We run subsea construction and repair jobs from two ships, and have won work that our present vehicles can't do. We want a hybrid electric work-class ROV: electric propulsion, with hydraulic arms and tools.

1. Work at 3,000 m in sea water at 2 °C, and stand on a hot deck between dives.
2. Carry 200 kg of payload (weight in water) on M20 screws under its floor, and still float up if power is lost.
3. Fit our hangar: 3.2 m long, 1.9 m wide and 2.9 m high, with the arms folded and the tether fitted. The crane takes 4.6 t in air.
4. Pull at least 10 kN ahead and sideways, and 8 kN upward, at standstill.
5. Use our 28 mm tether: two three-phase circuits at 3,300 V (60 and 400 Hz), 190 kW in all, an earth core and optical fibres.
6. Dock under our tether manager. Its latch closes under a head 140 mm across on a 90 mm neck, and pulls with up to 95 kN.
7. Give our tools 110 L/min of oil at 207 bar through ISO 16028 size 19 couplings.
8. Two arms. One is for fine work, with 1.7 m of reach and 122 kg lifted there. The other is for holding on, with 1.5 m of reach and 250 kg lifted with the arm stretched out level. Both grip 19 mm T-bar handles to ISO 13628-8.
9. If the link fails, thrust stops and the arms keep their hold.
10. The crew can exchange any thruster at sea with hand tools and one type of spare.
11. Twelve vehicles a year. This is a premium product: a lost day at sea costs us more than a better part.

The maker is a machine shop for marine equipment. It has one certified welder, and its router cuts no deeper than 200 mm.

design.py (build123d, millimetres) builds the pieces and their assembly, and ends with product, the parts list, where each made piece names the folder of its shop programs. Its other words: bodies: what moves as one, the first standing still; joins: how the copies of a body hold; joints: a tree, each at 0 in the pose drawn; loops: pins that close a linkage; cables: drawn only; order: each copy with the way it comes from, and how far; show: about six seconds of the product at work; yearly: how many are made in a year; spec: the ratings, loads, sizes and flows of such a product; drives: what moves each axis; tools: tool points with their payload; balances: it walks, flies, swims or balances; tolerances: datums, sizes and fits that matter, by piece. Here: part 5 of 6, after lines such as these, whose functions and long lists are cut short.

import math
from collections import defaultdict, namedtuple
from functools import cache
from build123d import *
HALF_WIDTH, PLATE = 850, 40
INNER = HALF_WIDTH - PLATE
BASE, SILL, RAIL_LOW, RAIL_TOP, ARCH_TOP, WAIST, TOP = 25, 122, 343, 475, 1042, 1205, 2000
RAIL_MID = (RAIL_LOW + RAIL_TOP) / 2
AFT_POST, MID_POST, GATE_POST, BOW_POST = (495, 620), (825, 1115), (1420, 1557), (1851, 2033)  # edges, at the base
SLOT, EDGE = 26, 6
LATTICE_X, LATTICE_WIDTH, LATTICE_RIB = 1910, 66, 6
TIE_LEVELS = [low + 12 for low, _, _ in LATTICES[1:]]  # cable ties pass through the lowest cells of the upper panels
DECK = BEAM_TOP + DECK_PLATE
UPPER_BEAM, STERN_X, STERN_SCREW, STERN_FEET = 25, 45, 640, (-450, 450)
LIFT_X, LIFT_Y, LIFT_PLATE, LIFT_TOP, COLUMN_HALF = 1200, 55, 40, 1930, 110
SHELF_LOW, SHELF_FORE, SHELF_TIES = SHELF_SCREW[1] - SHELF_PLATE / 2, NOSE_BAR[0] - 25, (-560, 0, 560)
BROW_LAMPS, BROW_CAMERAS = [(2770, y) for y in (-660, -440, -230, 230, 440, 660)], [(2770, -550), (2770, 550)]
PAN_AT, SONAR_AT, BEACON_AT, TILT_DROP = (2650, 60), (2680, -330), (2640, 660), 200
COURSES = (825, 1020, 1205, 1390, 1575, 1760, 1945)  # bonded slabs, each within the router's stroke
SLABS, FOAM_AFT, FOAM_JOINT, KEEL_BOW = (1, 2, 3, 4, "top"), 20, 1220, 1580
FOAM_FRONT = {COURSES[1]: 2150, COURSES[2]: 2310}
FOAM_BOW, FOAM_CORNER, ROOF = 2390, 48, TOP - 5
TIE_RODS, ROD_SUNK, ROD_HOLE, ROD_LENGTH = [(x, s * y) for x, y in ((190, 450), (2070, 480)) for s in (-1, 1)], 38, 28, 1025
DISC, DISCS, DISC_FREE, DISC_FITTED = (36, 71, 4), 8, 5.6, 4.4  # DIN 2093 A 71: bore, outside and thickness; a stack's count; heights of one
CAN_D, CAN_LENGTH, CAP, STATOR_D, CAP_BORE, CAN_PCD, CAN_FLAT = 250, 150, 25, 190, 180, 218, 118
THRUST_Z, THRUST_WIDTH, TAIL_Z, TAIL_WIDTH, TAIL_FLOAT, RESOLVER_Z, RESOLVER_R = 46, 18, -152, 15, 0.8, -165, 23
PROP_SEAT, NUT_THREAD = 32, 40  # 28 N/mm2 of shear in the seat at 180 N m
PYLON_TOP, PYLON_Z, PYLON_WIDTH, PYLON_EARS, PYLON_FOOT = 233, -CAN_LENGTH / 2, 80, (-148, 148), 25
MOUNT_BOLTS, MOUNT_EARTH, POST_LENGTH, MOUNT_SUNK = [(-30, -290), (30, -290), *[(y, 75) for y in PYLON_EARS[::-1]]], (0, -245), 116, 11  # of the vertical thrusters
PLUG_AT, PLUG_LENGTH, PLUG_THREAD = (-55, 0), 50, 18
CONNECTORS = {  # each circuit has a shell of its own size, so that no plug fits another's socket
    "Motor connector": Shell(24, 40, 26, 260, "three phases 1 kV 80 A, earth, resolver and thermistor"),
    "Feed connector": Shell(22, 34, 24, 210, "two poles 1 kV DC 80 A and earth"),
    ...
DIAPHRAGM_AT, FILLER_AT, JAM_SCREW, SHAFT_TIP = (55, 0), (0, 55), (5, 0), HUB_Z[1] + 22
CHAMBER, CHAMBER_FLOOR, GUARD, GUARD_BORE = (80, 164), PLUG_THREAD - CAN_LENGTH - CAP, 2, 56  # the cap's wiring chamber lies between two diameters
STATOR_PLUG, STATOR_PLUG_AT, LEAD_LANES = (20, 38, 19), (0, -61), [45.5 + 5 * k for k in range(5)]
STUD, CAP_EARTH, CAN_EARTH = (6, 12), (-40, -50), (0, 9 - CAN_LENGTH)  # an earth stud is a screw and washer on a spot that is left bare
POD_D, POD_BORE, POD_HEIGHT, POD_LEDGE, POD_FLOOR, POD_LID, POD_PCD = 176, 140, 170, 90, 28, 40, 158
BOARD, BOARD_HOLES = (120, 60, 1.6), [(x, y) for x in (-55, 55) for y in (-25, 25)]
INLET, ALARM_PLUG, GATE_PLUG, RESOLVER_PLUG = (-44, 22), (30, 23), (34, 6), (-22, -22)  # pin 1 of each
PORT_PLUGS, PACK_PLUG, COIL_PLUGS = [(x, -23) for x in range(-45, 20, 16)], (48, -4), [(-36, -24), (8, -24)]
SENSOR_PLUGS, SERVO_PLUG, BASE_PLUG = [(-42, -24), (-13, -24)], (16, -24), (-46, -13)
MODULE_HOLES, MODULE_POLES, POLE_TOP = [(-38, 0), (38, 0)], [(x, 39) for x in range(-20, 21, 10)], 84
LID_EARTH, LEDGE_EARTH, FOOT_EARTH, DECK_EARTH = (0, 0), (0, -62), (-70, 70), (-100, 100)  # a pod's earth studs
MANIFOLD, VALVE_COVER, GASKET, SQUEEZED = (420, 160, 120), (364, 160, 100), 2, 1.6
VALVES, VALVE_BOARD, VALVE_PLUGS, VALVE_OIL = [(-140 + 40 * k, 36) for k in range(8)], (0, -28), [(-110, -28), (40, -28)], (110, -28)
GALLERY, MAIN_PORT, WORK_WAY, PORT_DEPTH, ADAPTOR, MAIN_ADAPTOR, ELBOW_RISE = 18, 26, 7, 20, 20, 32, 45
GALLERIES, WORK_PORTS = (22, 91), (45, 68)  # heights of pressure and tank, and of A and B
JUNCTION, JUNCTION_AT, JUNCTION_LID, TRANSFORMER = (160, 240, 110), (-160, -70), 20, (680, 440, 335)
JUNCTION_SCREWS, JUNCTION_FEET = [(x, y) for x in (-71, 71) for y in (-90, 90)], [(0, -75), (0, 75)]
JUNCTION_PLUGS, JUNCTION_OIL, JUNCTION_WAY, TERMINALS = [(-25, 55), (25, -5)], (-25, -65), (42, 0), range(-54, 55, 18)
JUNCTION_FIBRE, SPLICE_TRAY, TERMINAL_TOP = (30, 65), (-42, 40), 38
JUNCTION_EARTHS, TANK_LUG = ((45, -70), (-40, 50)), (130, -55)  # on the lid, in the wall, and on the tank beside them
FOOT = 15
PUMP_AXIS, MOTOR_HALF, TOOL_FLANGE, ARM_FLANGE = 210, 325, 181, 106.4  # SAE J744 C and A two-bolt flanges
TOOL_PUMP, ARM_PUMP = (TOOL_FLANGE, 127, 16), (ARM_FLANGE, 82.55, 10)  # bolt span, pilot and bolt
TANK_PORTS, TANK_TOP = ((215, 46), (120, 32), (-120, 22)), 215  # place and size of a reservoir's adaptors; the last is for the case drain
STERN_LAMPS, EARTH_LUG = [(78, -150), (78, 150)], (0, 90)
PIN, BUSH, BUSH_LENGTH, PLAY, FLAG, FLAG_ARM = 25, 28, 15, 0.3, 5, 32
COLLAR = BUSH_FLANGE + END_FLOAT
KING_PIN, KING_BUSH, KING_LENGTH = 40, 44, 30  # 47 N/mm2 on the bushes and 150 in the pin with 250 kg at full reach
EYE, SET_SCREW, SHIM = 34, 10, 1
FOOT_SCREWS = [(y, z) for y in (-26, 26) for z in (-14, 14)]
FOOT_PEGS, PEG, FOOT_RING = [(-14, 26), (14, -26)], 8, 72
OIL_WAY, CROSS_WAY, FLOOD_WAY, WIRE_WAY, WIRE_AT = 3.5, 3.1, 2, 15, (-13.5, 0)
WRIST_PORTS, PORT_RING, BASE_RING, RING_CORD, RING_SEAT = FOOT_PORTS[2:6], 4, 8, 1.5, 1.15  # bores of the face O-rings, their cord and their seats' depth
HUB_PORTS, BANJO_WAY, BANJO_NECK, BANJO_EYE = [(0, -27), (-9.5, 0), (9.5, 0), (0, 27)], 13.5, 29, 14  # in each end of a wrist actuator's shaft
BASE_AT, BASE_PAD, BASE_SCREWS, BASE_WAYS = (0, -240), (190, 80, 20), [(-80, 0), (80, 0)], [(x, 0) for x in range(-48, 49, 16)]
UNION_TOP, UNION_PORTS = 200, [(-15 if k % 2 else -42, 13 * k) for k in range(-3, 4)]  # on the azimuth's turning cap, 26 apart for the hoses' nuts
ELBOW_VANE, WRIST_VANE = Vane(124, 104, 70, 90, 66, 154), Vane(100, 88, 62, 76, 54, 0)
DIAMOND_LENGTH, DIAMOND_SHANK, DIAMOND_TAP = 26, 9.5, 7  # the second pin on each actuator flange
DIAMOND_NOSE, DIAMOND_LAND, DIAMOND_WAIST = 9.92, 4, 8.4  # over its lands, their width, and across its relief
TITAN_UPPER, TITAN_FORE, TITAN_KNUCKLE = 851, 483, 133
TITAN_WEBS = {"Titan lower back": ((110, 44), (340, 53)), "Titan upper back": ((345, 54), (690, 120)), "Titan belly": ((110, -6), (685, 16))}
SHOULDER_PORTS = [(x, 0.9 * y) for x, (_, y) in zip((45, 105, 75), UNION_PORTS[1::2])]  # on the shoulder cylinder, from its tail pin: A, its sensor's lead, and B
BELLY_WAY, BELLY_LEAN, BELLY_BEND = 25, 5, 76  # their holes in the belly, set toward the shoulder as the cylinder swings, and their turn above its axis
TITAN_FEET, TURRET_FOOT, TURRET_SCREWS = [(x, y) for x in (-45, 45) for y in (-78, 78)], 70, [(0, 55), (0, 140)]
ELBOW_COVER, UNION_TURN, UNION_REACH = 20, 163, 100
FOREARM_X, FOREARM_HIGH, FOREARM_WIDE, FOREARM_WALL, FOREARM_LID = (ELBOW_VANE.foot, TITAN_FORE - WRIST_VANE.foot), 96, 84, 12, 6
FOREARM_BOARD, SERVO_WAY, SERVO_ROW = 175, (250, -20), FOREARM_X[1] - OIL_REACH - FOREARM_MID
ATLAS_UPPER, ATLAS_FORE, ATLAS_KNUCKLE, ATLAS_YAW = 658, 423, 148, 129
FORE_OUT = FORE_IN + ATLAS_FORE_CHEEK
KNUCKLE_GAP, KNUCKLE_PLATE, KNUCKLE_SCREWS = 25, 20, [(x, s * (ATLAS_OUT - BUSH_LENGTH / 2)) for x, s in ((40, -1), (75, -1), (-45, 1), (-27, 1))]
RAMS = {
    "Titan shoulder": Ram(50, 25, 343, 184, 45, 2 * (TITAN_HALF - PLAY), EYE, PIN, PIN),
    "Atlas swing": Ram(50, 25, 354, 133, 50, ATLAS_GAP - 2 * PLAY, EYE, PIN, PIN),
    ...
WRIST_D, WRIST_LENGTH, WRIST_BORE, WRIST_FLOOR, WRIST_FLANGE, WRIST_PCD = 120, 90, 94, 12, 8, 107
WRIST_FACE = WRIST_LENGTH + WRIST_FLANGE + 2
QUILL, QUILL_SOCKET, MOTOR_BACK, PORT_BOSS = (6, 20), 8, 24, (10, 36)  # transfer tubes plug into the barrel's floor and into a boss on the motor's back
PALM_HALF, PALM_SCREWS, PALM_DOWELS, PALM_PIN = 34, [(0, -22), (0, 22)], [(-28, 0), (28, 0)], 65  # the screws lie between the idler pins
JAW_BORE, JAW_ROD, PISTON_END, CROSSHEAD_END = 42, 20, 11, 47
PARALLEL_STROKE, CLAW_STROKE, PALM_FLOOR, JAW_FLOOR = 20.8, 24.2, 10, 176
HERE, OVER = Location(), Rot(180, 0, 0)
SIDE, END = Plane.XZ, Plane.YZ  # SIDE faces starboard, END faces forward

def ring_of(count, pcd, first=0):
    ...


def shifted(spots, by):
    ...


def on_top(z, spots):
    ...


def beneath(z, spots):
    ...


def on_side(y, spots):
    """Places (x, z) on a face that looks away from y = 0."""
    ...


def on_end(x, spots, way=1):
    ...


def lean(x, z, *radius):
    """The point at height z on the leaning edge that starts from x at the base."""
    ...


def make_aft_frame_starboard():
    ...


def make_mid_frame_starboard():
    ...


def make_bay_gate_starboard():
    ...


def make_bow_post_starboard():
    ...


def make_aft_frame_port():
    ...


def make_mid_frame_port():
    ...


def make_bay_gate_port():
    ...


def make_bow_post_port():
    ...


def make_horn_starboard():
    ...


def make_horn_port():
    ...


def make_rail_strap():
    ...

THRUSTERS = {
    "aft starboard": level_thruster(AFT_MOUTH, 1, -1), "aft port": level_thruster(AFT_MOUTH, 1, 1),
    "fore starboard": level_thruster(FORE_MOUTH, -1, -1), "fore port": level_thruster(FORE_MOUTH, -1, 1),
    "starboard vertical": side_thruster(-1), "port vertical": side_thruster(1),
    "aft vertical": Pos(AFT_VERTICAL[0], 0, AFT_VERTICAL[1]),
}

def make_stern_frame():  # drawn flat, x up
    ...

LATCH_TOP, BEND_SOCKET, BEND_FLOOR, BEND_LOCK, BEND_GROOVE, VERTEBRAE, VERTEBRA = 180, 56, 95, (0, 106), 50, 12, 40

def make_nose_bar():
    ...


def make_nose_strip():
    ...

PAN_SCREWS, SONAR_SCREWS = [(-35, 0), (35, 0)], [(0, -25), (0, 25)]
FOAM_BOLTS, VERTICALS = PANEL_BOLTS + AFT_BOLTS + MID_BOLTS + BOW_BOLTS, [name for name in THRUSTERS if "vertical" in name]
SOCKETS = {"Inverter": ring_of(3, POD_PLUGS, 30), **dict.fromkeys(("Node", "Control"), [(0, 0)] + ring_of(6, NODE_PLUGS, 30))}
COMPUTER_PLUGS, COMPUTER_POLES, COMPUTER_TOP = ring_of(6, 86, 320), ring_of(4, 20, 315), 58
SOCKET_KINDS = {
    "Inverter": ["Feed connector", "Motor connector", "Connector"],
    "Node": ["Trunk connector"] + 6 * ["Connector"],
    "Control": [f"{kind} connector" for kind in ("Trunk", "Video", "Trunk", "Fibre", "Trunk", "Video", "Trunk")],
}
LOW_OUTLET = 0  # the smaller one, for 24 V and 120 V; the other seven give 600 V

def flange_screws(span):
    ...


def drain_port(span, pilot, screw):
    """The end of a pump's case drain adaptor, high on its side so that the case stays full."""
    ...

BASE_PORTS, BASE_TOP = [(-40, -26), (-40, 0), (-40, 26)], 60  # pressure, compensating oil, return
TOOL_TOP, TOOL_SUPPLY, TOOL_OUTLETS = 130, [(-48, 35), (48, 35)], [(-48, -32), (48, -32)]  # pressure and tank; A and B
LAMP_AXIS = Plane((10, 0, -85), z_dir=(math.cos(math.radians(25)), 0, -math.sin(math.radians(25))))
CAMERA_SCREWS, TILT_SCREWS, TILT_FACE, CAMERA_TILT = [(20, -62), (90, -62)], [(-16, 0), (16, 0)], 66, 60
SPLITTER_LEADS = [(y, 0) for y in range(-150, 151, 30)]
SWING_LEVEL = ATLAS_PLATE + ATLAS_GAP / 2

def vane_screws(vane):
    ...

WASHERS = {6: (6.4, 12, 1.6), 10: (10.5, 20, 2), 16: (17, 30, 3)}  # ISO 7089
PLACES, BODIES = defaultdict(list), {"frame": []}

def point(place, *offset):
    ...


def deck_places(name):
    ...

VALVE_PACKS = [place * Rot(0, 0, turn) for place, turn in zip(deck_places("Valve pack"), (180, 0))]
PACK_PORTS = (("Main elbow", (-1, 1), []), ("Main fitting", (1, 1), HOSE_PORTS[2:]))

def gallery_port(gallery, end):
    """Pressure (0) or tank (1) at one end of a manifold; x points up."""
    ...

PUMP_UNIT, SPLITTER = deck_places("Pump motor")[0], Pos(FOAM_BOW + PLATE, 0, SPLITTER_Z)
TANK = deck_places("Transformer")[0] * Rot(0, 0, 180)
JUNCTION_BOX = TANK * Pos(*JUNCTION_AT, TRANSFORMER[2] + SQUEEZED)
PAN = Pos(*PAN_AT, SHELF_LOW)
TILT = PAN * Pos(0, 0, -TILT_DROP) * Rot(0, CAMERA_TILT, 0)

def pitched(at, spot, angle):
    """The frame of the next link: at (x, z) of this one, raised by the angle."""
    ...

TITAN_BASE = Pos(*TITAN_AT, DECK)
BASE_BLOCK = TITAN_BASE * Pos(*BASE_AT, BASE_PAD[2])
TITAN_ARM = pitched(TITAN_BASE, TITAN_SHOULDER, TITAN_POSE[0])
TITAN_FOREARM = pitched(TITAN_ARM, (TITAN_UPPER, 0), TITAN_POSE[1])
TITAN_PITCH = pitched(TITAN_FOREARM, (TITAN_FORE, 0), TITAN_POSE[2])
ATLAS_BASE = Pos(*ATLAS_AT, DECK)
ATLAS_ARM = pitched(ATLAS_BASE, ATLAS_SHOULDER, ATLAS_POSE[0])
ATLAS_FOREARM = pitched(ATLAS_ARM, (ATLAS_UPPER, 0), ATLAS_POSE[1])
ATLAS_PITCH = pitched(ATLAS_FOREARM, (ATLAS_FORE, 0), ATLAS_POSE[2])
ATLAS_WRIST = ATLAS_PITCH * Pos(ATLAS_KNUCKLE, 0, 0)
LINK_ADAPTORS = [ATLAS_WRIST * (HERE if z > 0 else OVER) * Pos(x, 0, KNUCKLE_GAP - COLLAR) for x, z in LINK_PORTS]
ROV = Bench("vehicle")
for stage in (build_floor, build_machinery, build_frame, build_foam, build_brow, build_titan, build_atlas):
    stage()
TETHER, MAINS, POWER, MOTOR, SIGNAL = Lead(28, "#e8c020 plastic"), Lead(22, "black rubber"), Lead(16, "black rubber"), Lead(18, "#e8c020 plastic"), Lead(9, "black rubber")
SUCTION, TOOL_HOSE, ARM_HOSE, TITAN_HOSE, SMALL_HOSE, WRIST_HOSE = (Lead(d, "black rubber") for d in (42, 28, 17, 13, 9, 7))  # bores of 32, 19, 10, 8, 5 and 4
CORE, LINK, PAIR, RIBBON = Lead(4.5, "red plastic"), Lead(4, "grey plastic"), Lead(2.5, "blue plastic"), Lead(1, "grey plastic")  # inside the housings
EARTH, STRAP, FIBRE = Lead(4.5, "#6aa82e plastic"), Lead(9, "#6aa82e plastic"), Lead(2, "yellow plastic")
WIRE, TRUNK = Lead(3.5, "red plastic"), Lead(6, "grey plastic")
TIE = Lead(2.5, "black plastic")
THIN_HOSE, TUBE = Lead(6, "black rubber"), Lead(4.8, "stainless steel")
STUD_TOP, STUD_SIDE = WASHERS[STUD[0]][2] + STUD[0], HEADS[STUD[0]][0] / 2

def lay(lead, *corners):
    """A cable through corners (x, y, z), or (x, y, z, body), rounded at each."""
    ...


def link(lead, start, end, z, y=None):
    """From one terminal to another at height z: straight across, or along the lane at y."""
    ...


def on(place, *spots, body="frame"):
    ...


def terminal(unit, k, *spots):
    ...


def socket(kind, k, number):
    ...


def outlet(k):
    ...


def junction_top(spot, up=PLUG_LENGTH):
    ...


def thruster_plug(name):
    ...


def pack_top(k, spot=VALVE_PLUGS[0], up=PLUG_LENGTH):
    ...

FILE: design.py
def pack_port(k, gallery):
    adaptor, ends, _ = PACK_PORTS[k]
    spots = [(ELBOW_RISE, 0, MAIN_ADAPTOR)] if "elbow" in adaptor else [(0, 0, MAIN_ADAPTOR), (0, 0, 110 - 21 * gallery)]
    return on(VALVE_PACKS[k] * gallery_port(gallery, ends[gallery]), *spots)


def filter_port(k, number):
    return terminal("Filter", k, (*ring_of(3, 54, 90)[number], 260))


def lamp_tail(place):
    return on(place * LAMP_AXIS.location, (0, 0, -70), (0, 0, -95))


def lay_power():
    inlet, branch, pump = junction_top(JUNCTION_PLUGS[0]) + junction_top(JUNCTION_PLUGS[1]) + terminal("Pump motor", 0, (160, 0, PUMP_AXIS + 215))
    lay(TETHER, (LIFT_X, 0, LIFT_TOP + LATCH_TOP + (VERTEBRAE + 2) * VERTEBRA), *[(x, y, MAINS_LANE) for x, y in ((LIFT_X, 0), (inlet[0], 0), inlet[:2])], inlet)
    lay(MAINS, branch, *[(x, y, MAINS_LANE) for x, y in (branch[:2], (branch[0], pump[1]), pump[:2])], pump)
    for k, (number, *lane) in enumerate(FEED_LANES):
        link(POWER, outlet(number), socket("Inverter", k, 0), *lane)
    for name, (k, *lane) in MOTOR_LANES.items():
        link(MOTOR, thruster_plug(name)[:1 if "vertical" in name else 2], socket("Inverter", k, 1), *lane)
    for k, side, hand, across in ((2, -1, "starboard", []), (3, 1, "port", [(1490, -150)])):  # down the recess and under the foam keel
        end = socket("Inverter", k, 1)
        lay(MOTOR, *thruster_plug(f"{hand} vertical"), (1625, side * 630, COURSES[1]), *[(x, y, KEEL_LANE) for x, y in ((1490, side * 440), *across, end[0][:2])], *end)


def lay_earth():
    lay(EARTH, *on(TANK, (-TRANSFORMER[0] / 2 - 12, *EARTH_LUG)), *terminal("Earth stud", 0, (0, 0, EARTH_LUG[1]), (0, 0, 12)))
    lid, (on_lid, on_wall), lug = JUNCTION[2] + SQUEEZED + JUNCTION_LID + STUD_TOP, JUNCTION_EARTHS, shifted([(0, -3), (0, 3)], TANK_LUG)
    arch(EARTH, JUNCTION_BOX, (*on_lid, lid), (*lug[0], 12 - SQUEEZED), lid + 16, lid + 16)
    lay(EARTH, *on(JUNCTION_BOX, *[(JUNCTION[0] / 2 + STUD_TOP + out, *on_wall) for out in (0, 10)], (*lug[1], on_wall[1]), (*lug[1], 12 - SQUEEZED)))
    link(STRAP, terminal("Earth stud", -2, (0, 0, 12)), terminal("Earth stud", -1, (0, 0, 12)), DECK + 45)
    for pod in deck_places("Pod stud"):
        arch(EARTH, pod, (*FOOT_EARTH, FOOT + STUD_TOP), (*DECK_EARTH, 12), 40, 40)
    can, over = (CAN_FLAT + STUD_TOP, *CAN_EARTH), CAN_FLAT + 45
    for k, (name, (y, lane)) in enumerate(CAN_LANES.items(), 1 + len(VERTICALS)):  # back over the cap and down
        link(STRAP, on(THRUSTERS[name], can, (over, *CAN_EARTH), (over, y, -CAN_LENGTH - CAP - 20)), terminal("Earth stud", k, (0, 0, 12)), lane)
    for k, (name, way) in enumerate(zip(VERTICALS, STRAP_WAYS), 1):
        head = PYLON_TOP - PYLON_FOOT - 7
        lay(STRAP, *on(THRUSTERS[name], can, (over, *CAN_EARTH), *[(head, MOUNT_EARTH[0], MOUNT_EARTH[1] + out) for out in (45, 8)]))
        stud = terminal("Earth stud", k, (0, 0, way[-1][2] - DECK - 60), (0, 0, 12))
        lay(STRAP, *on(THRUSTERS[name], *[(PYLON_TOP - PYLON_FOOT - out, *MOUNT_EARTH) for out in (12, 55)]), *way, *stud)


def splitter_inlet(y):
    return on(SPLITTER, (30, y, -60)) + [(FOAM_BOW + PLATE + 30, y, COURSES[3] - 30), (FOAM_FRONT[COURSES[1]] + 20, y, COURSES[1] - 5)]

def lay_signals():
    trunks = {"supply": (POWER, outlet(LOW_OUTLET)), "fibres": (SIGNAL, junction_top(JUNCTION_FIBRE)), "brow video": (SIGNAL, splitter_inlet(40)),
              "bow video": (SIGNAL, terminal("Bow camera", 0, (-45, 0, 255))), **{f"node {k + 1}": (POWER, socket("Node", k, 0)) for k in range(3)}}
    for name, (number, *lane) in CONTROL_LANES.items():
        link(trunks[name][0], socket("Control", 0, number), trunks[name][1], *lane)
    ends = {**{f"inverter {k + 1}": socket("Inverter", k, 2) for k in range(len(THRUSTERS))},
            "starboard pack": pack_top(0), "port pack": pack_top(1), "tool valve": terminal("Tool valve", 0, (0, 0, 185)), "gyro": terminal("Gyro", 0, (0, 0, 285)),
            "log": terminal("Doppler log", 0, (0, 0, 225)), "depth gauge": terminal("Depth gauge", 0, (0, 0, 200)),
            "bow camera": terminal("Bow camera", 0, (-95, 0, 200), (-128, 0, 200)),
            "Titan": on(TITAN_BASE * Rot(0, 0, 170), (55, 0, 25), (104, 0, 25)), "splitter": splitter_inlet(0),
            **{f"stern lamp {k}": lamp_tail(p * Rot(0, 0, 180))[:1] + on(p, (82, 0, -46), (110, 0, -110)) for k, p in enumerate(on_top(COURSES[1] - UPPER_BEAM, STERN_LAMPS), 1)}}
    for name, (node, number, *lane) in SIGNAL_LANES.items():
        link(POWER if name == "splitter" else SIGNAL, socket("Node", node, number), ends[name], *lane)
    for k, lane in enumerate(LEVEL_LANES):
        link(SIGNAL, terminal("Reservoir", k, (0, 0, 240)), pack_top(k, VALVE_PLUGS[1]), *lane)
    zoom = TILT * SIDE.offset(TILT_FACE + 10).location * Pos(0, CAMERA_SCREWS[0][1], 54)
    tails = [lamp_tail(p) + on(p, (-150, 0, -60)) for p in on_top(SHELF_LOW, BROW_LAMPS + BROW_CAMERAS)]
    tails += [on(Pos(*SONAR_AT, SHELF_LOW), (-45, 0, 60), (-150, 0, 60), (-150, 0, -20), (-100, 215, -20)), on(PAN * Rot(0, 0, 10), (-55, 0, -55)),
              on(zoom, (-75, 0, 0), (-110, 0, 0), body="camera tilt") + on(PAN, (-110, -210, -140), (-110, -210, -400), (-110, -60, -400), body="camera pan")]
    for (y, z), tail in zip(SPLITTER_LEADS, sorted(tails, key=lambda t: t[0][1])):
        lay(SIGNAL, *on(SPLITTER, (75, y, z), (145 - abs(y) / 4, y, z)), *tail[::-1])


def arch(lead, place, start, end, z_start, z_end):
    """A lead inside a housing that stands upright at both ends, as far as these heights."""
    lay(lead, *on(place, start, (*start[:2], z_start), (*end[:2], z_end), end))


def header(plug, z=0, board=(0, 0), pin=1):
    """The top of a plug on a board that lies at height z."""
    return (board[0] + plug[0] + 2.5 * pin, board[1] + plug[1], z + BOARD[2] + 8)


def service_loop(lead, pod, start, end, radius):
    """From a socket in the lid, three quarters of a turn or more round the pod, and down to its plug."""
    first, last = (math.degrees(math.atan2(p[1], p[0])) for p in (start, end))
    sweep, high, low = (last - first - 270) % 360 + 130, POD_HEIGHT - 26, end[2] + 4 * lead.d
    steps = round(sweep / 60)
    coil = [(*ring_of(1, 2 * radius, first + 70 + sweep * k / steps)[0], high + (low - high) * k / steps) for k in range(steps + 1)]
    lay(lead, *on(pod, (*start, POD_HEIGHT + POD_LID - PLUG_THREAD), (*start, high), *coil, (*end[:2], low), end))


def lay_pods():
    lid, stud, high, low = POD_HEIGHT + POD_LID - PLUG_THREAD, POD_HEIGHT - 20, POD_HEIGHT - 24, POD_LEDGE + 26
    feed, motor, signal = SOCKETS["Inverter"]
    for pod in deck_places("Inverter"):
        for k, (pole, start) in enumerate(zip(MODULE_POLES, shifted([(-5, 3), (0, 3), (5, 3)], motor) + shifted([(-3, 0), (3, 0)], feed))):
            service_loop(CORE, pod, start, (*pole, POD_FLOOR + POLE_TOP), 44 + 5 * k)
        service_loop(LINK, pod, signal, header(INLET, POD_LEDGE), 38)
        service_loop(LINK, pod, (motor[0] - 3, motor[1] - 3), header(RESOLVER_PLUG, POD_LEDGE), 32)  # four screened pairs
        for x, y in (*shifted([(2, -5)], feed), *shifted([(2, -5)], motor)):
            lay(EARTH, *on(pod, (x, y, lid), (x, y, stud), (*ring_of(1, 2 * STUD_SIDE, math.degrees(math.atan2(y, x)))[0], stud)))
        coil = [(0, STUD_SIDE), *ring_of(12, POD_BORE - 8, 90)[:6], LEDGE_EARTH]
        lay(EARTH, *on(pod, *[(*spot, stud) for spot in coil], (*LEDGE_EARTH, POD_LEDGE + STUD_TOP)))
        x, y, z = header(GATE_PLUG, POD_LEDGE)
        lay(RIBBON, *on(pod, (x, y, z), (x, y, low), (20, -38, low), (20, -38, POD_FLOOR + 15), (20, -26, POD_FLOOR + 15)))
    for pod in deck_places("Node"):  # the last socket is the 7 A port
        for k, (spot, plug) in enumerate(zip(SOCKETS["Node"], [INLET, *PORT_PLUGS, PACK_PLUG])):
            service_loop(TRUNK if plug == INLET else LINK, pod, spot, header(plug, POD_LEDGE, pin=plug != PACK_PLUG), 35 + 5 * k if k else 58)
    for name in ("stern lamp 1", "stern lamp 2", "splitter"):  # 120 V for the lamps and 24 V for the pan and tilt motors pass the boards by
        node, number = SIGNAL_LANES[name][:2]
        x, y = SOCKETS["Node"][number]
        arch(LINK, deck_places("Node")[node], (x / 8, y / 8, lid), (7 * x / 8, 7 * y / 8, lid), high, high)
    for pod in deck_places("Inverter") + deck_places("Node"):  # the leak probe's bare ends lie on the floor
        x, y, z = header(ALARM_PLUG, POD_LEDGE)
        arch(PAIR, pod, (x, y, z), (x - 2, 41, POD_FLOOR), z + 10, z + 10)


def lay_control_pod():
    """Its leads lie as one twisted bundle: the supply's four cores inside, and the other six round them."""
    pod, high, top = deck_places("Control")[0], POD_HEIGHT - 28, POD_FLOOR + COMPUTER_TOP
    supply = zip((CORE, WIRE, CORE, WIRE), ring_of(4, 10), COMPUTER_POLES)
    others = zip([TRUNK if "Trunk" in kind else LINK for kind in SOCKET_KINDS["Control"][1:]], SOCKETS["Control"][1:], COMPUTER_PLUGS)
    for leads, d, first, steps in ((supply, 84, 0, 6), (others, 118, 55, 4)):
        for lead, (x, y), plug in leads:
            turn = math.degrees(math.atan2(y, x)) + first
            coil = [(*ring_of(1, d, turn + 45 * k)[0], high + (top + 20 - high) * (k + bool(first)) / (steps + bool(first))) for k in range(steps + 1)]
            lay(lead, *on(pod, (x, y, POD_HEIGHT + POD_LID - PLUG_THREAD), (x, y, high), *coil, (*plug, top + 20), (*plug, top)))


def lay_motors():
    x, floor, high, end = PLUG_AT[0], CHAMBER_FLOOR, CHAMBER_FLOOR + 15.5, STATOR_PLUG[0] / 2
    for thruster in THRUSTERS.values():
        for lead, r in zip((CORE, CORE, CORE, EARTH, PAIR), LEAD_LANES):  # three quarters of a turn round the bearing's boss
            lay(lead, *on(thruster, (-r, 0, floor), *[(*ring_of(1, 2 * r, turn)[0], high) for turn in range(180, -61, -30)], (end, -r, high)))
        lay(EARTH, *on(thruster, (x - 3, -6, floor), (x - 3, -6, floor + 22), (CAP_EARTH[0], CAP_EARTH[1] + STUD_SIDE, floor + 5)))
        for y in (-8.6, -6, -3.4):  # the resolver's excitation, sine and cosine
            lay(PAIR, *on(thruster, (x + 6, y, floor), (x + 6, y, floor + 16), (-math.sqrt(RESOLVER_R ** 2 - y ** 2), y, floor + 1.5)))


def lay_valve_packs():
    roof = MANIFOLD[2] + SQUEEZED + VALVE_COVER[2] - PLUG_THREAD
    for pack in VALVE_PACKS:
        for lead, spot, plug, turn, z in zip((TRUNK, PAIR), VALVE_PLUGS, (INLET, ALARM_PLUG), (25, 150), (roof - 20, roof - 32)):  # each in a hairpin under the roof
            end = header(plug, MANIFOLD[2], VALVE_BOARD)
            lay(lead, *on(pack, (*spot, roof), (*spot, z), (turn, -54, z), (turn, end[1], z), (*end[:2], z), end))
        for k, (x, y) in enumerate(VALVES):
            for coil, z in enumerate((roof - 50, roof - 44)):  # a pair of cores for each of its two coils
                start = header(COIL_PLUGS[k // 4], MANIFOLD[2], VALVE_BOARD, 2 * (k % 4) + 2 + coil)
                lay(PAIR, *on(pack, start, (*start[:2], z), (x, y - 35, z), (x, y - (17 if k else 19), z)))


def lay_junction():
    """What comes from the lid lies in hairpins, one over the other, which let it rise 150."""
    lid, top = JUNCTION[2] + SQUEEZED + JUNCTION_LID - PLUG_THREAD, FOOT + TERMINAL_TOP
    tether, pump = JUNCTION_PLUGS

    def hairpin(lead, z, floor, *spots):
        lay(lead, *on(JUNCTION_BOX, (*spots[0], lid), *[(*spot, z) for spot in spots], (*spots[-1], floor)))

    pins = sorted(shifted(ring_of(len(TERMINALS), 12), tether), key=lambda pin: -pin[1])
    for k, (y, pin) in enumerate(zip(TERMINALS, pins)):  # three for the pump motor, earth, three for the transformer
        lead = CORE if y else EARTH
        hairpin(lead, top + 15 + 5 * k, top, pin, (-52, -94), (-12, -94), (-12, y))
        if y <= 0:
            hairpin(lead, top + 30 - 5 * k, top, (pump[0], pump[1] + 7.5 - 5 * k), (52, 94), (12, 94), (12, y))
        if y >= 0:
            x, way = JUNCTION_WAY[0], JUNCTION_WAY[1] + 5 * k - 22.5
            lay(lead, *on(JUNCTION_BOX, (22, y, top - 5), (x, y, top - 5), (x, way, top - 16 - 3 * k), (x, way, -SQUEEZED)))
    hairpin(FIBRE, lid - 9, FOOT + 20, (tether[0], tether[1] + 10), (tether[0], 97), (50, 97), (50, 80), (-50, 80), (-50, SPLICE_TRAY[1] + 25))
    hairpin(FIBRE, lid - 9, FOOT + 20, JUNCTION_FIBRE, (45, -40), (-55, -40), (-55, SPLICE_TRAY[1] - 25))


def lay_hoses():
    tool_valve = [terminal("Tool valve", 0, (*spot, TOOL_TOP)) for spot in TOOL_SUPPLY]
    suction = [terminal("Pump motor", 0, (x, 0, PUMP_AXIS + z)) for x, z in ((MOTOR_HALF + 90, 88.5), (-MOTOR_HALF - 50, 66.3))]
    delivery = [terminal("Pump motor", 0, (x, 0, PUMP_AXIS + z)) for x, z in ((MOTOR_HALF + 220, 128.5), (-MOTOR_HALF - 130, 106.3))]
    drain = [on(PLACES[name][0] * Pos(*drain_port(*pump)), (0, 0, 0), (0, 60, 0)) for name, pump in (("Tool pump", TOOL_PUMP), ("Arm pump", ARM_PUMP))]
    tank = [[terminal("Reservoir", k, (x, 0, TANK_TOP)) for x, _ in TANK_PORTS] for k in (0, 1)]
    spring = [terminal("Compensator", k, (0, 0, 300)) for k in range(4)]
    pressure, oil, back = (on(BASE_BLOCK, (*spot, BASE_TOP)) for spot in BASE_PORTS)
    runs = [(SUCTION, tank[1][0], suction[0]), (TOOL_HOSE, delivery[0], filter_port(2, 1)), (TOOL_HOSE, filter_port(2, 2), tool_valve[0]), (TOOL_HOSE, filter_port(2, 0), pack_port(0, 0)),
            (TOOL_HOSE, pack_port(0, 1), filter_port(3, 1)), (TOOL_HOSE, tool_valve[1], filter_port(3, 2)), (TOOL_HOSE, filter_port(3, 0), tank[1][1]),
            (TOOL_HOSE, tank[0][1], suction[1]), (ARM_HOSE, delivery[1], filter_port(0, 1)), (ARM_HOSE, filter_port(0, 0), pack_port(1, 0)), (TITAN_HOSE, filter_port(0, 2), pressure),
            (ARM_HOSE, pack_port(1, 1), filter_port(1, 0)), (TITAN_HOSE, back, filter_port(1, 2)), (ARM_HOSE, filter_port(1, 1), tank[0][0]),
            (SMALL_HOSE, terminal("Large compensator", 0, (0, 0, 420)), junction_top(JUNCTION_OIL, 30)),
            (SMALL_HOSE, spring[1], pack_top(1, VALVE_OIL, 30)), (SMALL_HOSE, spring[0], pack_top(0, VALVE_OIL, 30)),
            (SMALL_HOSE, spring[3], terminal("Pump motor", 0, (262, 0, PUMP_AXIS + 170))),
            (SMALL_HOSE, spring[2], oil), (SMALL_HOSE, terminal("Compensator", 2, (0, 32, 270)), terminal("Tool valve", 0, (0, -22, 185))),
            (ARM_HOSE, drain[0], tank[1][2]), (ARM_HOSE, drain[1], tank[0][2])]
    for run, lane in zip(runs, HOSE_LANES):
        link(*run, *lane)


def ram_port(name, x, way, y=0, bend=None):
    """A port on a cylinder's barrel, on its upper (1) or lower (-1) side. bend: how far from the axis its line turns."""
    z = math.sqrt(((RAMS[name].bore + 9) / 2) ** 2 - y ** 2)
    return on(PLACES[f"{name} barrel"][0], (x, y, way * (bend or z + 34)), (x, y, way * z), body=f"{name} barrel")


def lay_titan():
    """Its lines pass azimuth, elbow and wrist by the actuators' rotary unions and slip rings, so that none is twisted."""
    upper, turret, eye = "Titan upper arm", "Titan turret", WRIST_VANE.width / 2 + BANJO_NECK

    def loop(x, y):
        return on(TITAN_BASE, (x, y, UNION_TOP + ADAPTOR), (x, y, 410), (74, y, 410), body=turret) + on(TITAN_ARM, (43, y, 79), (84, y, 12), body=upper)

    lay(THIN_HOSE, *on(BASE_BLOCK, (0, 35, BASE_TOP + 25), (0, 85, BASE_TOP + 25)), *on(TITAN_BASE, (0, -130, 27), (0, -55, 27)))  # the base valves' lead
    for lead, (x, y) in zip((THIN_HOSE, TITAN_HOSE, TITAN_HOSE, SIGNAL), UNION_PORTS[::2]):  # compensating oil, pressure, return and cable
        lay(lead, *loop(x, y), *on(pitched(TITAN_ARM, (TITAN_UPPER, 0), UNION_TURN), (UNION_REACH + 70, y, 0), (UNION_REACH, y, 0), body=upper))
    for lead, spot, (x, y) in zip((SMALL_HOSE, THIN_HOSE, SMALL_HOSE), UNION_PORTS[1::2], SHOULDER_PORTS):  # the shoulder's A, its sensor's lead, and B
        lay(lead, *loop(*spot), *ram_port("Titan shoulder", x, -1, y, BELLY_BEND))
    for side in (HERE, OVER):  # across the knuckle, each in a line of its own: A and B of yaw, roll and jaw, compensating oil, and the resolvers' lead
        for k, (x, z) in enumerate(HUB_PORTS):
            corner = Vector(TITAN_KNUCKLE / 2 + 14 * (k - 1.5), eye, -eye)
            start, end = (port + (corner - port).normalized() * BANJO_EYE / 2 for port in (Vector(x, eye, z), Vector(TITAN_KNUCKLE + x, z, -eye)))
            lay(THIN_HOSE if side is HERE and k == len(HUB_PORTS) - 1 else TUBE, *on(TITAN_PITCH * side, start, corner, end, body="Titan knuckle"))
    coil = [WIRE_AT, *[ring_of(1, WRIST_BORE - 6, turn)[0] for turn in range(180, -1, -30)], (PORT_BOSS[0] / 2, 0)]  # the roll resolver is plugged in before its motor enters
    lay(LINK, *on(PLACES["Wrist barrel"][0], (*WIRE_AT, 0), *[(*spot, MOTOR_BACK - 4) for spot in coil], body="Titan wrist"))


def lay_forearm():
    (elbow, wrist), wire = FOREARM_X, WIRE_AT[0]

    def run(lead, *corners):
        lay(lead, *on(TITAN_FOREARM, *corners, body="Titan forearm"))

    for end, way, lane, plug in ((elbow, 1, 5, INLET), (elbow, 1, 0, BASE_PLUG), (elbow, 1, -5, SENSOR_PLUGS[0]), (wrist, -1, 0, SENSOR_PLUGS[1])):
        x, z, out = header(plug, 4, (FOREARM_BOARD, 0), 4)
        run(LINK, (end, wire, lane), (end + 26 * way, wire, lane), (x - 22 * way, -32, z), (x, -32, z), (x, -out, z))
    (x, z, out), (way, lane) = header(SERVO_PLUG, 4, (FOREARM_BOARD, 0), 4), SERVO_WAY
    run(LINK, (x, -out, z), (x, -38, z), (way, -38, lane), (way, 4, lane))
    x, z, out = header(ALARM_PLUG, 4, (FOREARM_BOARD, 0))
    run(PAIR, (x, -out, z), (x, -24, z), (wrist - FOOT, -24, z))  # the leak probe's bare ends lie at the wrist end, which hangs lowest


def lay_atlas():
    """Two hoses side by side for each function: along the port rail, through a hanging loop, and up the outside of the links."""
    upper, fore, knuckle, wrist = (f"Atlas {part}" for part in ("upper arm", "forearm", "knuckle", "wrist"))

    def rail(k, twin):
        x, y, z = VALVES[k + 1][0], MANIFOLD[1] / 2 + ADAPTOR, WORK_PORTS[not twin]
        return on(VALVE_PACKS[1], (x, y, z), (x, y + 31 + twin, z), (x + 6, y + 31 + twin, 120), (x + 30, 100 + twin, 200), (x + 60, 100 + twin, 340 - 10 * k))

    def climb(k, twin):
        x, y, low = 2210 - 10 * k, 780 + twin, 230 - 10 * k
        return rail(k, twin) + [(x, y, DECK + 340 - 10 * k), (x, y, low, "Atlas turret")] + on(ATLAS_ARM, (low - 323, 90 + 1.2 * twin, 30 - 10 * k), body=upper)

    def reach(k, twin):
        return (climb(k, twin) + on(ATLAS_ARM, (ATLAS_UPPER + 100 - 10 * k, FORE_OUT + 14 + twin, 30 - 10 * k), body=upper)
                + on(ATLAS_FOREARM, (110, 54 + 14 * k + twin, 150 - 10 * k), body=fore))

    for twin in (0, 10):
        y = 90 + twin
        lay(SMALL_HOSE, *climb(0, twin), *on(ATLAS_ARM, (300 + twin, y, 30), (300 + twin, y, 120), body=upper), *ram_port("Atlas elbow", 45 + twin, 1))
        lay(SMALL_HOSE, *reach(1, twin), *ram_port("Atlas pitch", 130 + twin, 1))
        lay(SMALL_HOSE, *reach(2, twin), *on(ATLAS_PITCH, (-60, y + 25, 90), (55 + twin, y + 25, 70), body=knuckle), *ram_port("Atlas yaw", 135 + twin, -1))
        for k, side, adaptors in ((4, -1, LINK_ADAPTORS[1::-1]), (3, 1, LINK_ADAPTORS[2:])):
            z = 68 + twin
            lay(WRIST_HOSE, *reach(k, twin), *on(ATLAS_PITCH, (-60, y + 50, 90 + 31 * side), (110 + twin, y + 50, side * z), body=knuckle),
                *on(ATLAS_WRIST, (10 + twin, 0, side * z), body=wrist), *on(adaptors[twin > 0], (0, 0, z - KNUCKLE_GAP + COLLAR), (0, 0, ADAPTOR), body=wrist))
        lay(SMALL_HOSE, *climb(5, twin), *on(ATLAS_ARM, (390 - twin, y, -20), (390 - twin, y, -114), body=upper), *ram_port("Atlas shoulder", 45 + twin, 1))
        lay(SMALL_HOSE, *rail(6, twin), *on(ATLAS_BASE, *[(twin - 370, *spot) for spot in ((160 + twin, 280), (-165, 200), (-165, SWING_LEVEL))]), *ram_port("Atlas swing", 50 + twin, 1))


def lay_ties():
    """Cable ties round the starboard frame: each passes through it at two places (x, z)."""
    inside, outside, middle = TIE.d - INNER, -HALF_WIDTH - TIE.d, LATTICE_X + LATTICE_WIDTH / 2
    (low, high), aft, fore = TIE_LEVELS, BOW_POST[0] - 20, BOW_POST[1] + EDGE
    for (x0, z0), (x1, z1) in (((260, 160), (354, 160)), ((805, RAIL_MID + 9), (805, RAIL_TOP + 4)), (lean(middle, low), lean(fore, low - 70)),
                               (lean(middle, high), lean(fore + 12, high - 35)), (lean(middle, high), lean(aft, high - 12))):
        lay(TIE, ((x0 + x1) / 2, inside, (z0 + z1) / 2), (x0, inside, z0), (x0, outside, z0), (x1, outside, z1), (x1, inside, z1), ((x0 + x1) / 2, inside, (z0 + z1) / 2))


# A lane is a height, and for a long run its y: on a tray, or along a side rail
MAINS_LANE, KEEL_LANE = 748, 775
STRAP_WAYS = [[(1590, s * 625, COURSES[1]), (1540, s * 560, 800)] for s in (-1, 1)] + [[(560, 60, 900), (460, 185, 620)]]
CAN_LANES = {"aft starboard": (70, 560), "aft port": (-70, 560), "fore starboard": (-70, 490), "fore port": (70, 490)}  # beside the plug, lane
FEED_LANES = [(1, 545, -145), (7, 670), (3, 515), (4, 535), (2, 640), (5, 615, -590), (6, 585, -125)]  # outlet, lane
MOTOR_LANES = {"aft starboard": (0, 485), "aft port": (1, 485), "fore starboard": (4, 450), "fore port": (5, 575), "aft vertical": (6, 450)}  # inverter, lane
CONTROL_LANES = {  # socket, lane
    "supply": (0, 640, -130), "fibres": (3, 700, -130), "node 1": (2, 650), "node 2": (4, 620), "node 3": (6, 620), "bow video": (1, 470), "brow video": (5, 560),
}
SIGNAL_LANES = {  # node, socket, lane
    "inverter 1": (0, 5, 425), "inverter 2": (0, 3, 425), "inverter 7": (0, 2, 425), "stern lamp 1": (0, 4, 450), "stern lamp 2": (0, 1, 485), "port pack": (0, 6, 540),
    "inverter 4": (1, 4, 425), "inverter 6": (1, 5, 425), "gyro": (1, 3, 540), "Titan": (1, 2, 570), "bow camera": (1, 1, 550), "splitter": (1, 6, 545, -125),
    "inverter 3": (2, 3, 425), "inverter 5": (2, 5, 425), "starboard pack": (2, 6, 460), "tool valve": (2, 4, 465), "log": (2, 2, 425), "depth gauge": (2, 1, 620),
}
LEVEL_LANES = [(435, -775), (435, 760)]
HOSE_LANES = [(570,), (565,), (520,), (680,), (630, 650), (520,), (490, 790), (520,), (555, -125), (595,), (510,), (520,), (435,), (470, -790), (700, -140), (465,), (465,), (585,), (465,), (440,), (525,), (520,)]
for harness in (lay_power, lay_earth, lay_signals, lay_pods, lay_control_pod, lay_motors, lay_valve_packs, lay_junction, lay_hoses, lay_titan, lay_forearm, lay_atlas, lay_ties):
    harness()


# ======== Pieces
ALUMINIUM, STAINLESS, TITANIUM = "aluminium 6061-T6", "stainless steel 316", "titanium grade 5"
HARD_STAINLESS = "stainless steel 17-4PH"
FOAM = "foam"
PALE, YELLOW, BLUE, BRIGHT, DARK = "#e4e2d8 paint", "#f4b01e paint", "#1490d8 plastic", "#d8d4cf blasted titanium", "#1c1d20 paint"
SILVER, GREY, BLACK = (f"{colour} anodised aluminium" for colour in ("#d9d9dc", "#45484c", "#1c1d20"))


def made(material, finish, *names):
    return {name: {"folder": name.lower().replace(" ", "_"), "material": material, "finish": finish} for name in names}


def bought(name, finish, grams=None, threads=(), **more):
    return {"bought": name, "finish": finish, **({"grams": grams} if grams else {}), **({"threads": list(threads)} if threads else {}), **more}


PITCH = {3: 0.5, 5: 0.8, 8: 1.25, 10: 1.5, 12: 1.75, 16: 2}


def threads(d, places, depth, pitch=None, male=False):
    """Threads that run from each place down its z."""
    return [{"male": male, "d": d, "pitch": pitch or PITCH[d], "from": point(p), "to": point(p, 0, 0, -depth)} for p in places]


def vane_pieces(joint, vane, torque, grams, ports=()):
    """Plugs in the case choose whether its vane is fed from the foot or through the union."""
    name = f"hydraulic vane actuator {torque} Nm at 207 bar, face ported, with resolver, lock valve with overload relief, rotary union and slip ring"
    screws, ports = ([p for s in (-1, 1) for p in on_side(s * vane.width / 2, spots)] for spots in (vane_screws(vane), ports))
    return {f"{joint} actuator case": bought(name, BRIGHT, grams[0], threads(10, on_end(vane.foot, FOOT_SCREWS), 18)),
            f"{joint} actuator shaft": bought(name, BRIGHT, grams[1], threads(10, screws, 20) + threads(8, ports, 10, 1))}


THRUSTER_MOTOR = "frameless permanent-magnet motor 190 x 100, 600 V 25 kW, with thermistor and keyed plug"
AZIMUTH_UNIT = "hydraulic slewing vane actuator 1600 Nm at 207 bar, with resolver, lock valve with overload relief, five-way rotary union, slip ring and valve subplate"
WRIST_UNIT = "gerotor wrist motor 205 Nm with resolver, jaw cylinder and lock valves with overload relief, 207 bar"
PAN_UNIT = "subsea pan and tilt actuator 24 V 2 A, worm geared, with encoders"
KNURLED_PINS = {"Jaw pivot": (16, PALM_PIN), "Idler pivot": (10, PALM_PIN), "Finger pivot": (10, 40), "Pillar dowel": (20, 150)}
PIECES = {
    **made(ALUMINIUM, PALE, *[f"{piece} {hand}" for piece in ("Aft frame", "Mid frame", "Bay gate", "Bow post", "Horn") for hand in ("starboard", "port")],
           "Rail strap", "Stern frame", "Nose bar", "Nose strip", "Top bar"),
    **made(ALUMINIUM, "#45484c paint", "Deck starboard", "Deck port"),
    **made(ALUMINIUM, GREY, "Floor beam", "Arm beam", "Titan bearer", "Atlas bearer", "Lift plate", "Cable tray", "Aft beam", "Mid beam", "Fore beam", "Brow shelf"),
    **made("HDPE", "#f7c948 plastic", "Side panel starboard", "Side panel port"),
    **made("HDPE", "#5a2a2e plastic", "Rub strip"),
    **made("HDPE", "black plastic", "Docking ring", "Bow board"),
    **made(FOAM, YELLOW, "Foam keel", "Foam tongue", *[f"Foam {end} {slab}" for end in ("aft", "fore") for slab in SLABS], "Roof aft", "Roof fore"),
    **made(STAINLESS, "stainless steel", "Wide washer", "Foam insert", "Foam sleeve", "Spring guide", "Latch head", "Thruster shaft", "Propeller", "Spinner", "Pin flag",
           "Bearing retainer", "Elbow shim", "Wrist shim"),
    **made(HARD_STAINLESS, "stainless steel", "Link pin", "Long pin", "Stub pin", "Swing pin", "King pin"),  # from bar that is sold aged to H1150
    **made(HARD_STAINLESS, "stainless steel", "Crosshead", "Jaw lever", "Jaw idler", "Claw"),  # aged to 38 HRC
    **made(ALUMINIUM, BLACK, "Pod", "Inverter lid", "Node lid", "Control lid"),
    **made(ALUMINIUM, SILVER, "Motor can", "Motor cap", "Junction box", "Junction lid", "Manifold", "Valve cover"),
    **made(ALUMINIUM, YELLOW, "Output cone", "Duct spider", "Pylon", "Thruster post", "Thruster plate"),
    **made("acetal (POM)", BLUE, "Duct"),
    **made("phenolic laminate", "brown plastic", "Lead guard"),
    **made(ALUMINIUM, BLACK, "Camera arm", "Atlas sole", "Atlas bridge", "Atlas pillar", "Atlas yoke", "Atlas upper arm", "Atlas spine",
           "Atlas fore cheek", "Atlas knuckle", "Atlas knuckle cap", "Atlas yaw link"),
    **made(TITANIUM, BRIGHT, "Titan yoke", "Titan cheek outer", "Titan cheek inner", *TITAN_WEBS, "Elbow cover", "Elbow cover inner", "Titan forearm", "Forearm cover",
           "Titan knuckle", "Wrist barrel", "Palm", "Parallel jaw"),
    **made("rubber NBR", "black rubber", "Junction gasket", "Valve gasket", "Forearm gasket"),
    **made("FR4", "green plastic", "Drive board", "Node board", "Valve board", "Arm board"),
    "Stator": bought(THRUSTER_MOTOR, "copper", 11500),
    "Rotor": bought(THRUSTER_MOTOR, "steel", 9300),
    "Resolver stator": bought("frameless resolver stator 46 x 12", "copper", 70),
    "Resolver rotor": bought("frameless resolver rotor 17 x 29", "steel", 35),
    "Thrust bearing inner": bought("angular contact ball bearing 7208, 40 x 80 x 18", "steel", 145),
    "Thrust bearing outer": bought("angular contact ball bearing 7208, 40 x 80 x 18", "steel", 225),
    "Tail bearing inner": bought("BEARING 6205", "steel"),
    "Tail bearing outer": bought("BEARING 6205", "steel"),
    "Bearing nut": bought("lock nut KMK 8 with locking insert, M40 x 1.5", "steel", 90, threads(NUT_THREAD, on_top(10, [(0, 0)]), 10, 1.5)),
    "Shaft seal": bought("spring-loaded shaft seal 38 x 52 x 10", "black rubber", 25, material="rubber FKM"),
    "Rotor key": bought("parallel key DIN 6885 A 12 x 8 x 70", "steel", 51),
    "Propeller key": bought("parallel key DIN 6885 A 10 x 8 x 63, A4", "stainless steel", 38),
    "Cone O-ring": bought("ORING 185x3", "black rubber", material="rubber NBR"),
    "Cap O-ring": bought("ORING 175x3", "black rubber", material="rubber NBR"),
    "Pod O-ring": bought("ORING 135x3", "black rubber", material="rubber NBR"),
    "Foot O-ring": bought(f"ORING {FOOT_RING}x2", "black rubber", material="rubber NBR"),
    "Wrist O-ring": bought("ORING 89x3", "black rubber", material="rubber NBR"),
    "Port O-ring": bought(f"ORING {PORT_RING}x{RING_CORD}", "black rubber", material="rubber NBR"),
    "Base O-ring": bought(f"ORING {BASE_RING}x{RING_CORD}", "black rubber", material="rubber NBR"),
    **{name: bought(f"subsea bulkhead connector M{shell.thread} with keyed plug, {shell.duty}", "black rubber", shell.grams, threads(shell.thread, [HERE], PLUG_THREAD, 1.5, male=True))
       for name, shell in CONNECTORS.items()},
    "Mains connector": bought("subsea penetrator M24, 3.6 kV 30 A, up to six cores, earth and fibres", "black rubber", 400, threads(24, [HERE], 18, 1.5, male=True)),
    "Tether grip": bought("potted cable grip for a 28 mm tether", "stainless steel", 2300),
    "Bend restrictor": bought(f"bend restrictor for a 28 mm tether: {VERTEBRAE} stainless vertebrae that lock at R 300, in a polyurethane boot", "black plastic", 7000),
    "Spring stack": bought(f"{DISCS} disc springs DIN 2093 A 71 in series, 17-7 PH, free length {DISCS * DISC_FREE:g}", "stainless steel", 740),

    "Thruster compensator": bought("screw-in diaphragm compensator 0.12 L, 0.3 bar, M16 x 1.5 with bonded seal", "black plastic", 280, threads(16, [HERE], 12, 1.5, male=True)),
    "Power module": bought("three-phase SiC inverter module 1200 V 80 A with gate drivers, link capacitor and keyed power plug", "black plastic", 450),
    "Vehicle computer": bought("embedded computer 24 V 25 W with fibre multiplexer, Ethernet video switch, three RS-485 masters, watchdog, 50 A inlet and fused outlets", "black plastic", 600),
    "Terminal block": bought("seven-way terminal block 3.6 kV 30 A on a steel base, with fibre splice tray", "white plastic", 400),
    "Transformer": bought("oil-filled transformer and rectifier 3300 V 400 Hz to 600 V DC 130 kW, 120 V and 24 V, with fuses and insulation monitor", DARK, 260000,
                          threads(10, on_top(TRANSFORMER[2], shifted(JUNCTION_FEET, JUNCTION_AT)), 20)),
    "Pump motor": bought("oil-filled subsea motor 3300 V 60 Hz 60 kW, double ended, with thermal cut-out", DARK, 220000,
                         threads(16, on_end(MOTOR_HALF, flange_screws(TOOL_FLANGE)), 35) + threads(10, on_end(-MOTOR_HALF, flange_screws(ARM_FLANGE), -1), 25)),
    "Tool pump": bought("variable piston pump 71 cm3, 125 L/min at 207 bar, with pressure regulator, relief valve and case drain", DARK, 38000),
    "Arm pump": bought("variable piston pump 18 cm3, 30 L/min at 207 bar, with pressure regulator, relief valve and case drain", DARK, 13000),
    "Reservoir": bought("spring-loaded hydraulic reservoir 12 L, 0.7 bar, with suction, return and drain ports and level switch, filled", "grey plastic", 34000),
    "Compensator": bought("oil compensator 2.5 L with indicator rod, filled", "grey plastic", 8000),
    "Large compensator": bought("oil compensator 7 L with indicator rod, filled", "grey plastic", 15000),
    "Filter": bought("hydraulic filter 10 micron, 160 L/min", "stainless steel", 7000),
    "Tool valve": bought("subsea proportional valve NG16 160 L/min, 24 V, with oil-filled solenoids and RS-485 driver, on its subplate", "stainless steel", 16000,
                         threads(MAIN_PORT, on_top(TOOL_TOP, TOOL_OUTLETS), PORT_DEPTH, 1.5)),
    "Valve": bought("proportional cartridge valve 4/3, 8 L/min, 24 V 0.7 A", "steel", 450, threads(20, [HERE], 12, 1.5, male=True)),
    "Large valve": bought("proportional cartridge valve 4/3, 32 L/min, 24 V 0.7 A", "steel", 520, threads(20, [HERE], 12, 1.5, male=True)),
    **{name: bought(f"{kind} M{d} x 1.5 with bonded seal", "stainless steel", grams, threads(d, [HERE], 12, 1.5, male=True)) for name, kind, d, grams in (
        ("Hose fitting", "hose adaptor", 16, 80), ("Small fitting", "hose adaptor with flow regulator 0.5 to 8 L/min,", 12, 35),
        ("Port plug", "screw plug", 16, 30), ("Small plug", "screw plug", 12, 18), ("Main plug", "screw plug", MAIN_PORT, 75), ("Main fitting", "hose adaptor", MAIN_PORT, 210),
        ("Main elbow", "adjustable elbow adaptor for 19 mm hose,", MAIN_PORT, 290), ("Tool coupler", "flat-face quick coupling ISO 16028 size 19, 160 L/min,", MAIN_PORT, 460))},
    "Gyro": bought("fibre-optic gyro compass 24 V 20 W", BRIGHT, 15000),
    "Doppler log": bought("Doppler velocity log 1200 kHz, 24 V 10 W", BRIGHT, 9000),
    "Depth gauge": bought("quartz depth sensor 24 V 1 W", BRIGHT, 1200),
    "Bow camera": bought("subsea HD camera 24 V 6 W on its stand", DARK, 3000),
    "Zoom camera": bought("subsea HD zoom camera 24 V 12 W", "#3d5f80 paint", 3600, threads(8, beneath(0, CAMERA_SCREWS), 13)),
    "Lamp": bought("subsea LED lamp 120 V 200 W", DARK, 1100, threads(12, [HERE], 28)),
    "Brow camera": bought("subsea wide-angle camera 24 V 6 W", DARK, 1400, threads(12, [HERE], 28)),
    "Splitter": bought("moulded subsea splitter, eleven ways, 24 V and 120 V", "black rubber", 2400),
    "Sonar": bought("scanning sonar 24 V 15 W", DARK, 4000, threads(10, beneath(0, SONAR_SCREWS), 20)),
    "Beacon": bought("acoustic beacon with its own battery", DARK, 1500, threads(12, [OVER], 28)),
    "Anode": bought("zinc hull anode, bolt-on", "zinc", 2600),
    "Pan base": bought(PAN_UNIT, DARK, 1800, threads(10, on_top(0, PAN_SCREWS), 20)),
    "Pan body": bought(PAN_UNIT, DARK, 5000),
    "Tilt shaft": bought(PAN_UNIT, "stainless steel", 800, threads(8, on_side(-TILT_FACE, TILT_SCREWS), 13)),
    "Azimuth post": bought(AZIMUTH_UNIT, BRIGHT, 7700, threads(10, on_top(BASE_PAD[2], shifted(BASE_SCREWS, BASE_AT)), BASE_PAD[2])),
    "Azimuth case": bought(AZIMUTH_UNIT, BRIGHT, 10500, threads(16, on_end(TURRET_FOOT, TURRET_SCREWS), 30)),
    **vane_pieces("Elbow", ELBOW_VANE, 1600, (5000, 2200)),
    **vane_pieces("Wrist", WRIST_VANE, 800, (2800, 1500), HUB_PORTS),
    "Servo valve block": bought("servo valve block, five functions, coils of 500 ohm and 10 mA, face ported", "steel", 1700),
    "Banjo": bought("long-necked banjo union M8 x 1 with bonded seals, 315 bar, on a 4.8 mm tube", "stainless steel", 38, threads(8, [HERE], 8, 1, male=True)),
    "Wrist penetrator": bought("right-angle subsea penetrator M8 x 1, twelve cores", "stainless steel", 35, threads(8, [HERE], 8, 1, male=True)),
    "Wrist fitting": bought("hose adaptor M10 x 1 with bonded seal", "stainless steel", 22, threads(10, [HERE], 8, 1, male=True)),
    "Transfer tube": bought("plug-in transfer tube 6 x 20, 315 bar, sealed at both ends", "stainless steel", 3),
    "Base valve block": bought("subsea servo valve block, two functions, coils of 500 ohm and 10 mA, with isolating valve 24 V, subplate mounted", BRIGHT, 3500),
    "Wrist motor": bought(WRIST_UNIT, "stainless steel", 1500),
    "Wrist spindle": bought(WRIST_UNIT, "stainless steel", 1700, threads(10, on_top(WRIST_FACE, PALM_SCREWS), 18)),
    "Jaw piston": bought(WRIST_UNIT, "stainless steel", 320, threads(12, on_top(WRIST_FACE + PISTON_END, [(0, 0)]), 22)),
    **{f"{name} {part}": bought(f"hydraulic cylinder {ram.bore}/{ram.rod} x {ram.stroke}, 207 bar, with PTFE-composite bushes in both eyes, lock valve with overload relief"
                                + " and LVDT position sensor" * ("Titan" in name), finish, material=material)
       for name, ram in RAMS.items() for part, finish, material in (("barrel", "#8b8d90 titanium", TITANIUM), ("rod", "chrome", STAINLESS))},
    "Bush": bought(f"flanged bush {PIN} x {BUSH} x {BUSH_LENGTH}, PTFE-lined bronze", "bronze", 20, material="phosphor bronze"),
    "King bush": bought(f"flanged bush {KING_PIN} x {KING_BUSH} x {KING_LENGTH}, PTFE-lined bronze", "bronze", 75, material="phosphor bronze"),
    "Flange dowel": bought("pull dowel DIN 7979 D 10 x 24 with M6 extraction thread, 17-4 PH", "stainless steel", material=HARD_STAINLESS),
    "Diamond pin": bought(f"diamond locating pin 10 m6 x {DIAMOND_LENGTH}, {DIAMOND_NOSE} over its lands, with M6 extraction thread, 17-4 PH", "stainless steel", material=HARD_STAINLESS),
    "Spine dowel": bought("pull dowel DIN 7979 D 16 x 50 with M8 extraction thread, 17-4 PH", "stainless steel", material=HARD_STAINLESS),
    **{name: bought(f"pin {d} x {length} with one knurled end, 17-4 PH", "stainless steel", material=HARD_STAINLESS) for name, (d, length) in KNURLED_PINS.items()},
    # Screws and dowels are A4-80, and every screw goes in with thread locker
    **{f"Set screw M6x{length}": bought(f"ISO4026 M6x{length}", "stainless steel", material=STAINLESS) for length in (SET_SCREW, 20)},
    **{name: bought(name.replace("Dowel", "ISO2338").replace("Screw", "ISO4762"), "stainless steel", material=STAINLESS) for name in PLACES if name.startswith(("Dowel", "Screw"))},
    **{f"Washer M{d}": bought(f"ISO7089 M{d}", "stainless steel", material=STAINLESS) for d in WASHERS},
    **{name: bought(size, "stainless steel", material=STAINLESS) for name, size in (
        ("Deck screw", "ISO10642 M10x35"), ("Horn screw", "ISO10642 M12x35"), ("Cover screw", "ISO7380 M5x16"), ("Foam bolt", "ISO4017 M16x60"),
        ("Tie rod", f"ROD M16x{ROD_LENGTH}"), ("Tie rod nut", "ISO4032 M16"))},
}
PIECES["Thruster shaft"]["threads"] = threads(20, on_top(SHAFT_TIP, [(0, 0)]), 21, 1.5, male=True)
PIECES["Aft beam"]["threads"] = threads(16, on_top(UPPER_BEAM, TIE_RODS[:2]), UPPER_BEAM)
PIECES["Fore beam"]["threads"] = threads(16, on_top(UPPER_BEAM, TIE_RODS[2:]), UPPER_BEAM)
PIECES["Spinner"]["threads"] = threads(20, [OVER], 28, 1.5)

SHOW = [
    {"move": {**{name: 1080 for name in THRUSTERS}, "camera tilt": 45, "camera pan": -20}, "seconds": 1.5},
    {"move": {"Titan shoulder": -25, "Titan elbow": 95, "Titan pitch": 15, "Titan jaw": PARALLEL_STROKE,
              "Atlas shoulder": -50, "Atlas elbow": 60, "Atlas pitch": 70, "Atlas jaw": CLAW_STROKE}, "seconds": 2},
    {"move": {"Titan azimuth": 12, "Titan yaw": -12, "Atlas swing": -12, "Atlas yaw": 12, "Atlas roll": 90, "camera pan": 0}, "light": True, "seconds": 1},
    {"move": {"Titan jaw": 2, "Atlas jaw": 4}, "seconds": 0.7},
    {"move": {"Titan roll": 360, **{name: 2160 for name in THRUSTERS}}, "seconds": 1.5},
]


def copies(name, piece):
    return [place * piece for place in PLACES[name]]


if __name__ == "__main__":
    assembly = Compound(children=[
        *copies("Aft frame starboard", make_aft_frame_starboard()),  # Aft frame starboard
        *copies("Aft frame port", make_aft_frame_port()),  # Aft frame port
        *copies("Mid frame starboard", make_mid_frame_starboard()),  # Mid frame starboard
        *copies("Mid frame port", make_mid_frame_port()),  # Mid frame port
        *copies("Bay gate starboard", make_bay_gate_starboard()),  # Bay gate starboard
        *copies("Bay gate port", make_bay_gate_port()),  # Bay gate port
        *copies("Bow post starboard", make_bow_post_starboard()),  # Bow post starboard
        *copies("Bow post port", make_bow_post_port()),  # Bow post port
        *copies("Horn starboard", make_horn_starboard()),  # Horn starboard
        *copies("Horn port", make_horn_port()),  # Horn port
        *copies("Rail strap", make_rail_strap()),  # Rail strap
        *copies("Stern frame", make_stern_frame()),  # Stern frame
        *copies("Nose bar", make_nose_bar()),  # Nose bar
        *copies("Nose strip", make_nose_strip()),  # Nose strip
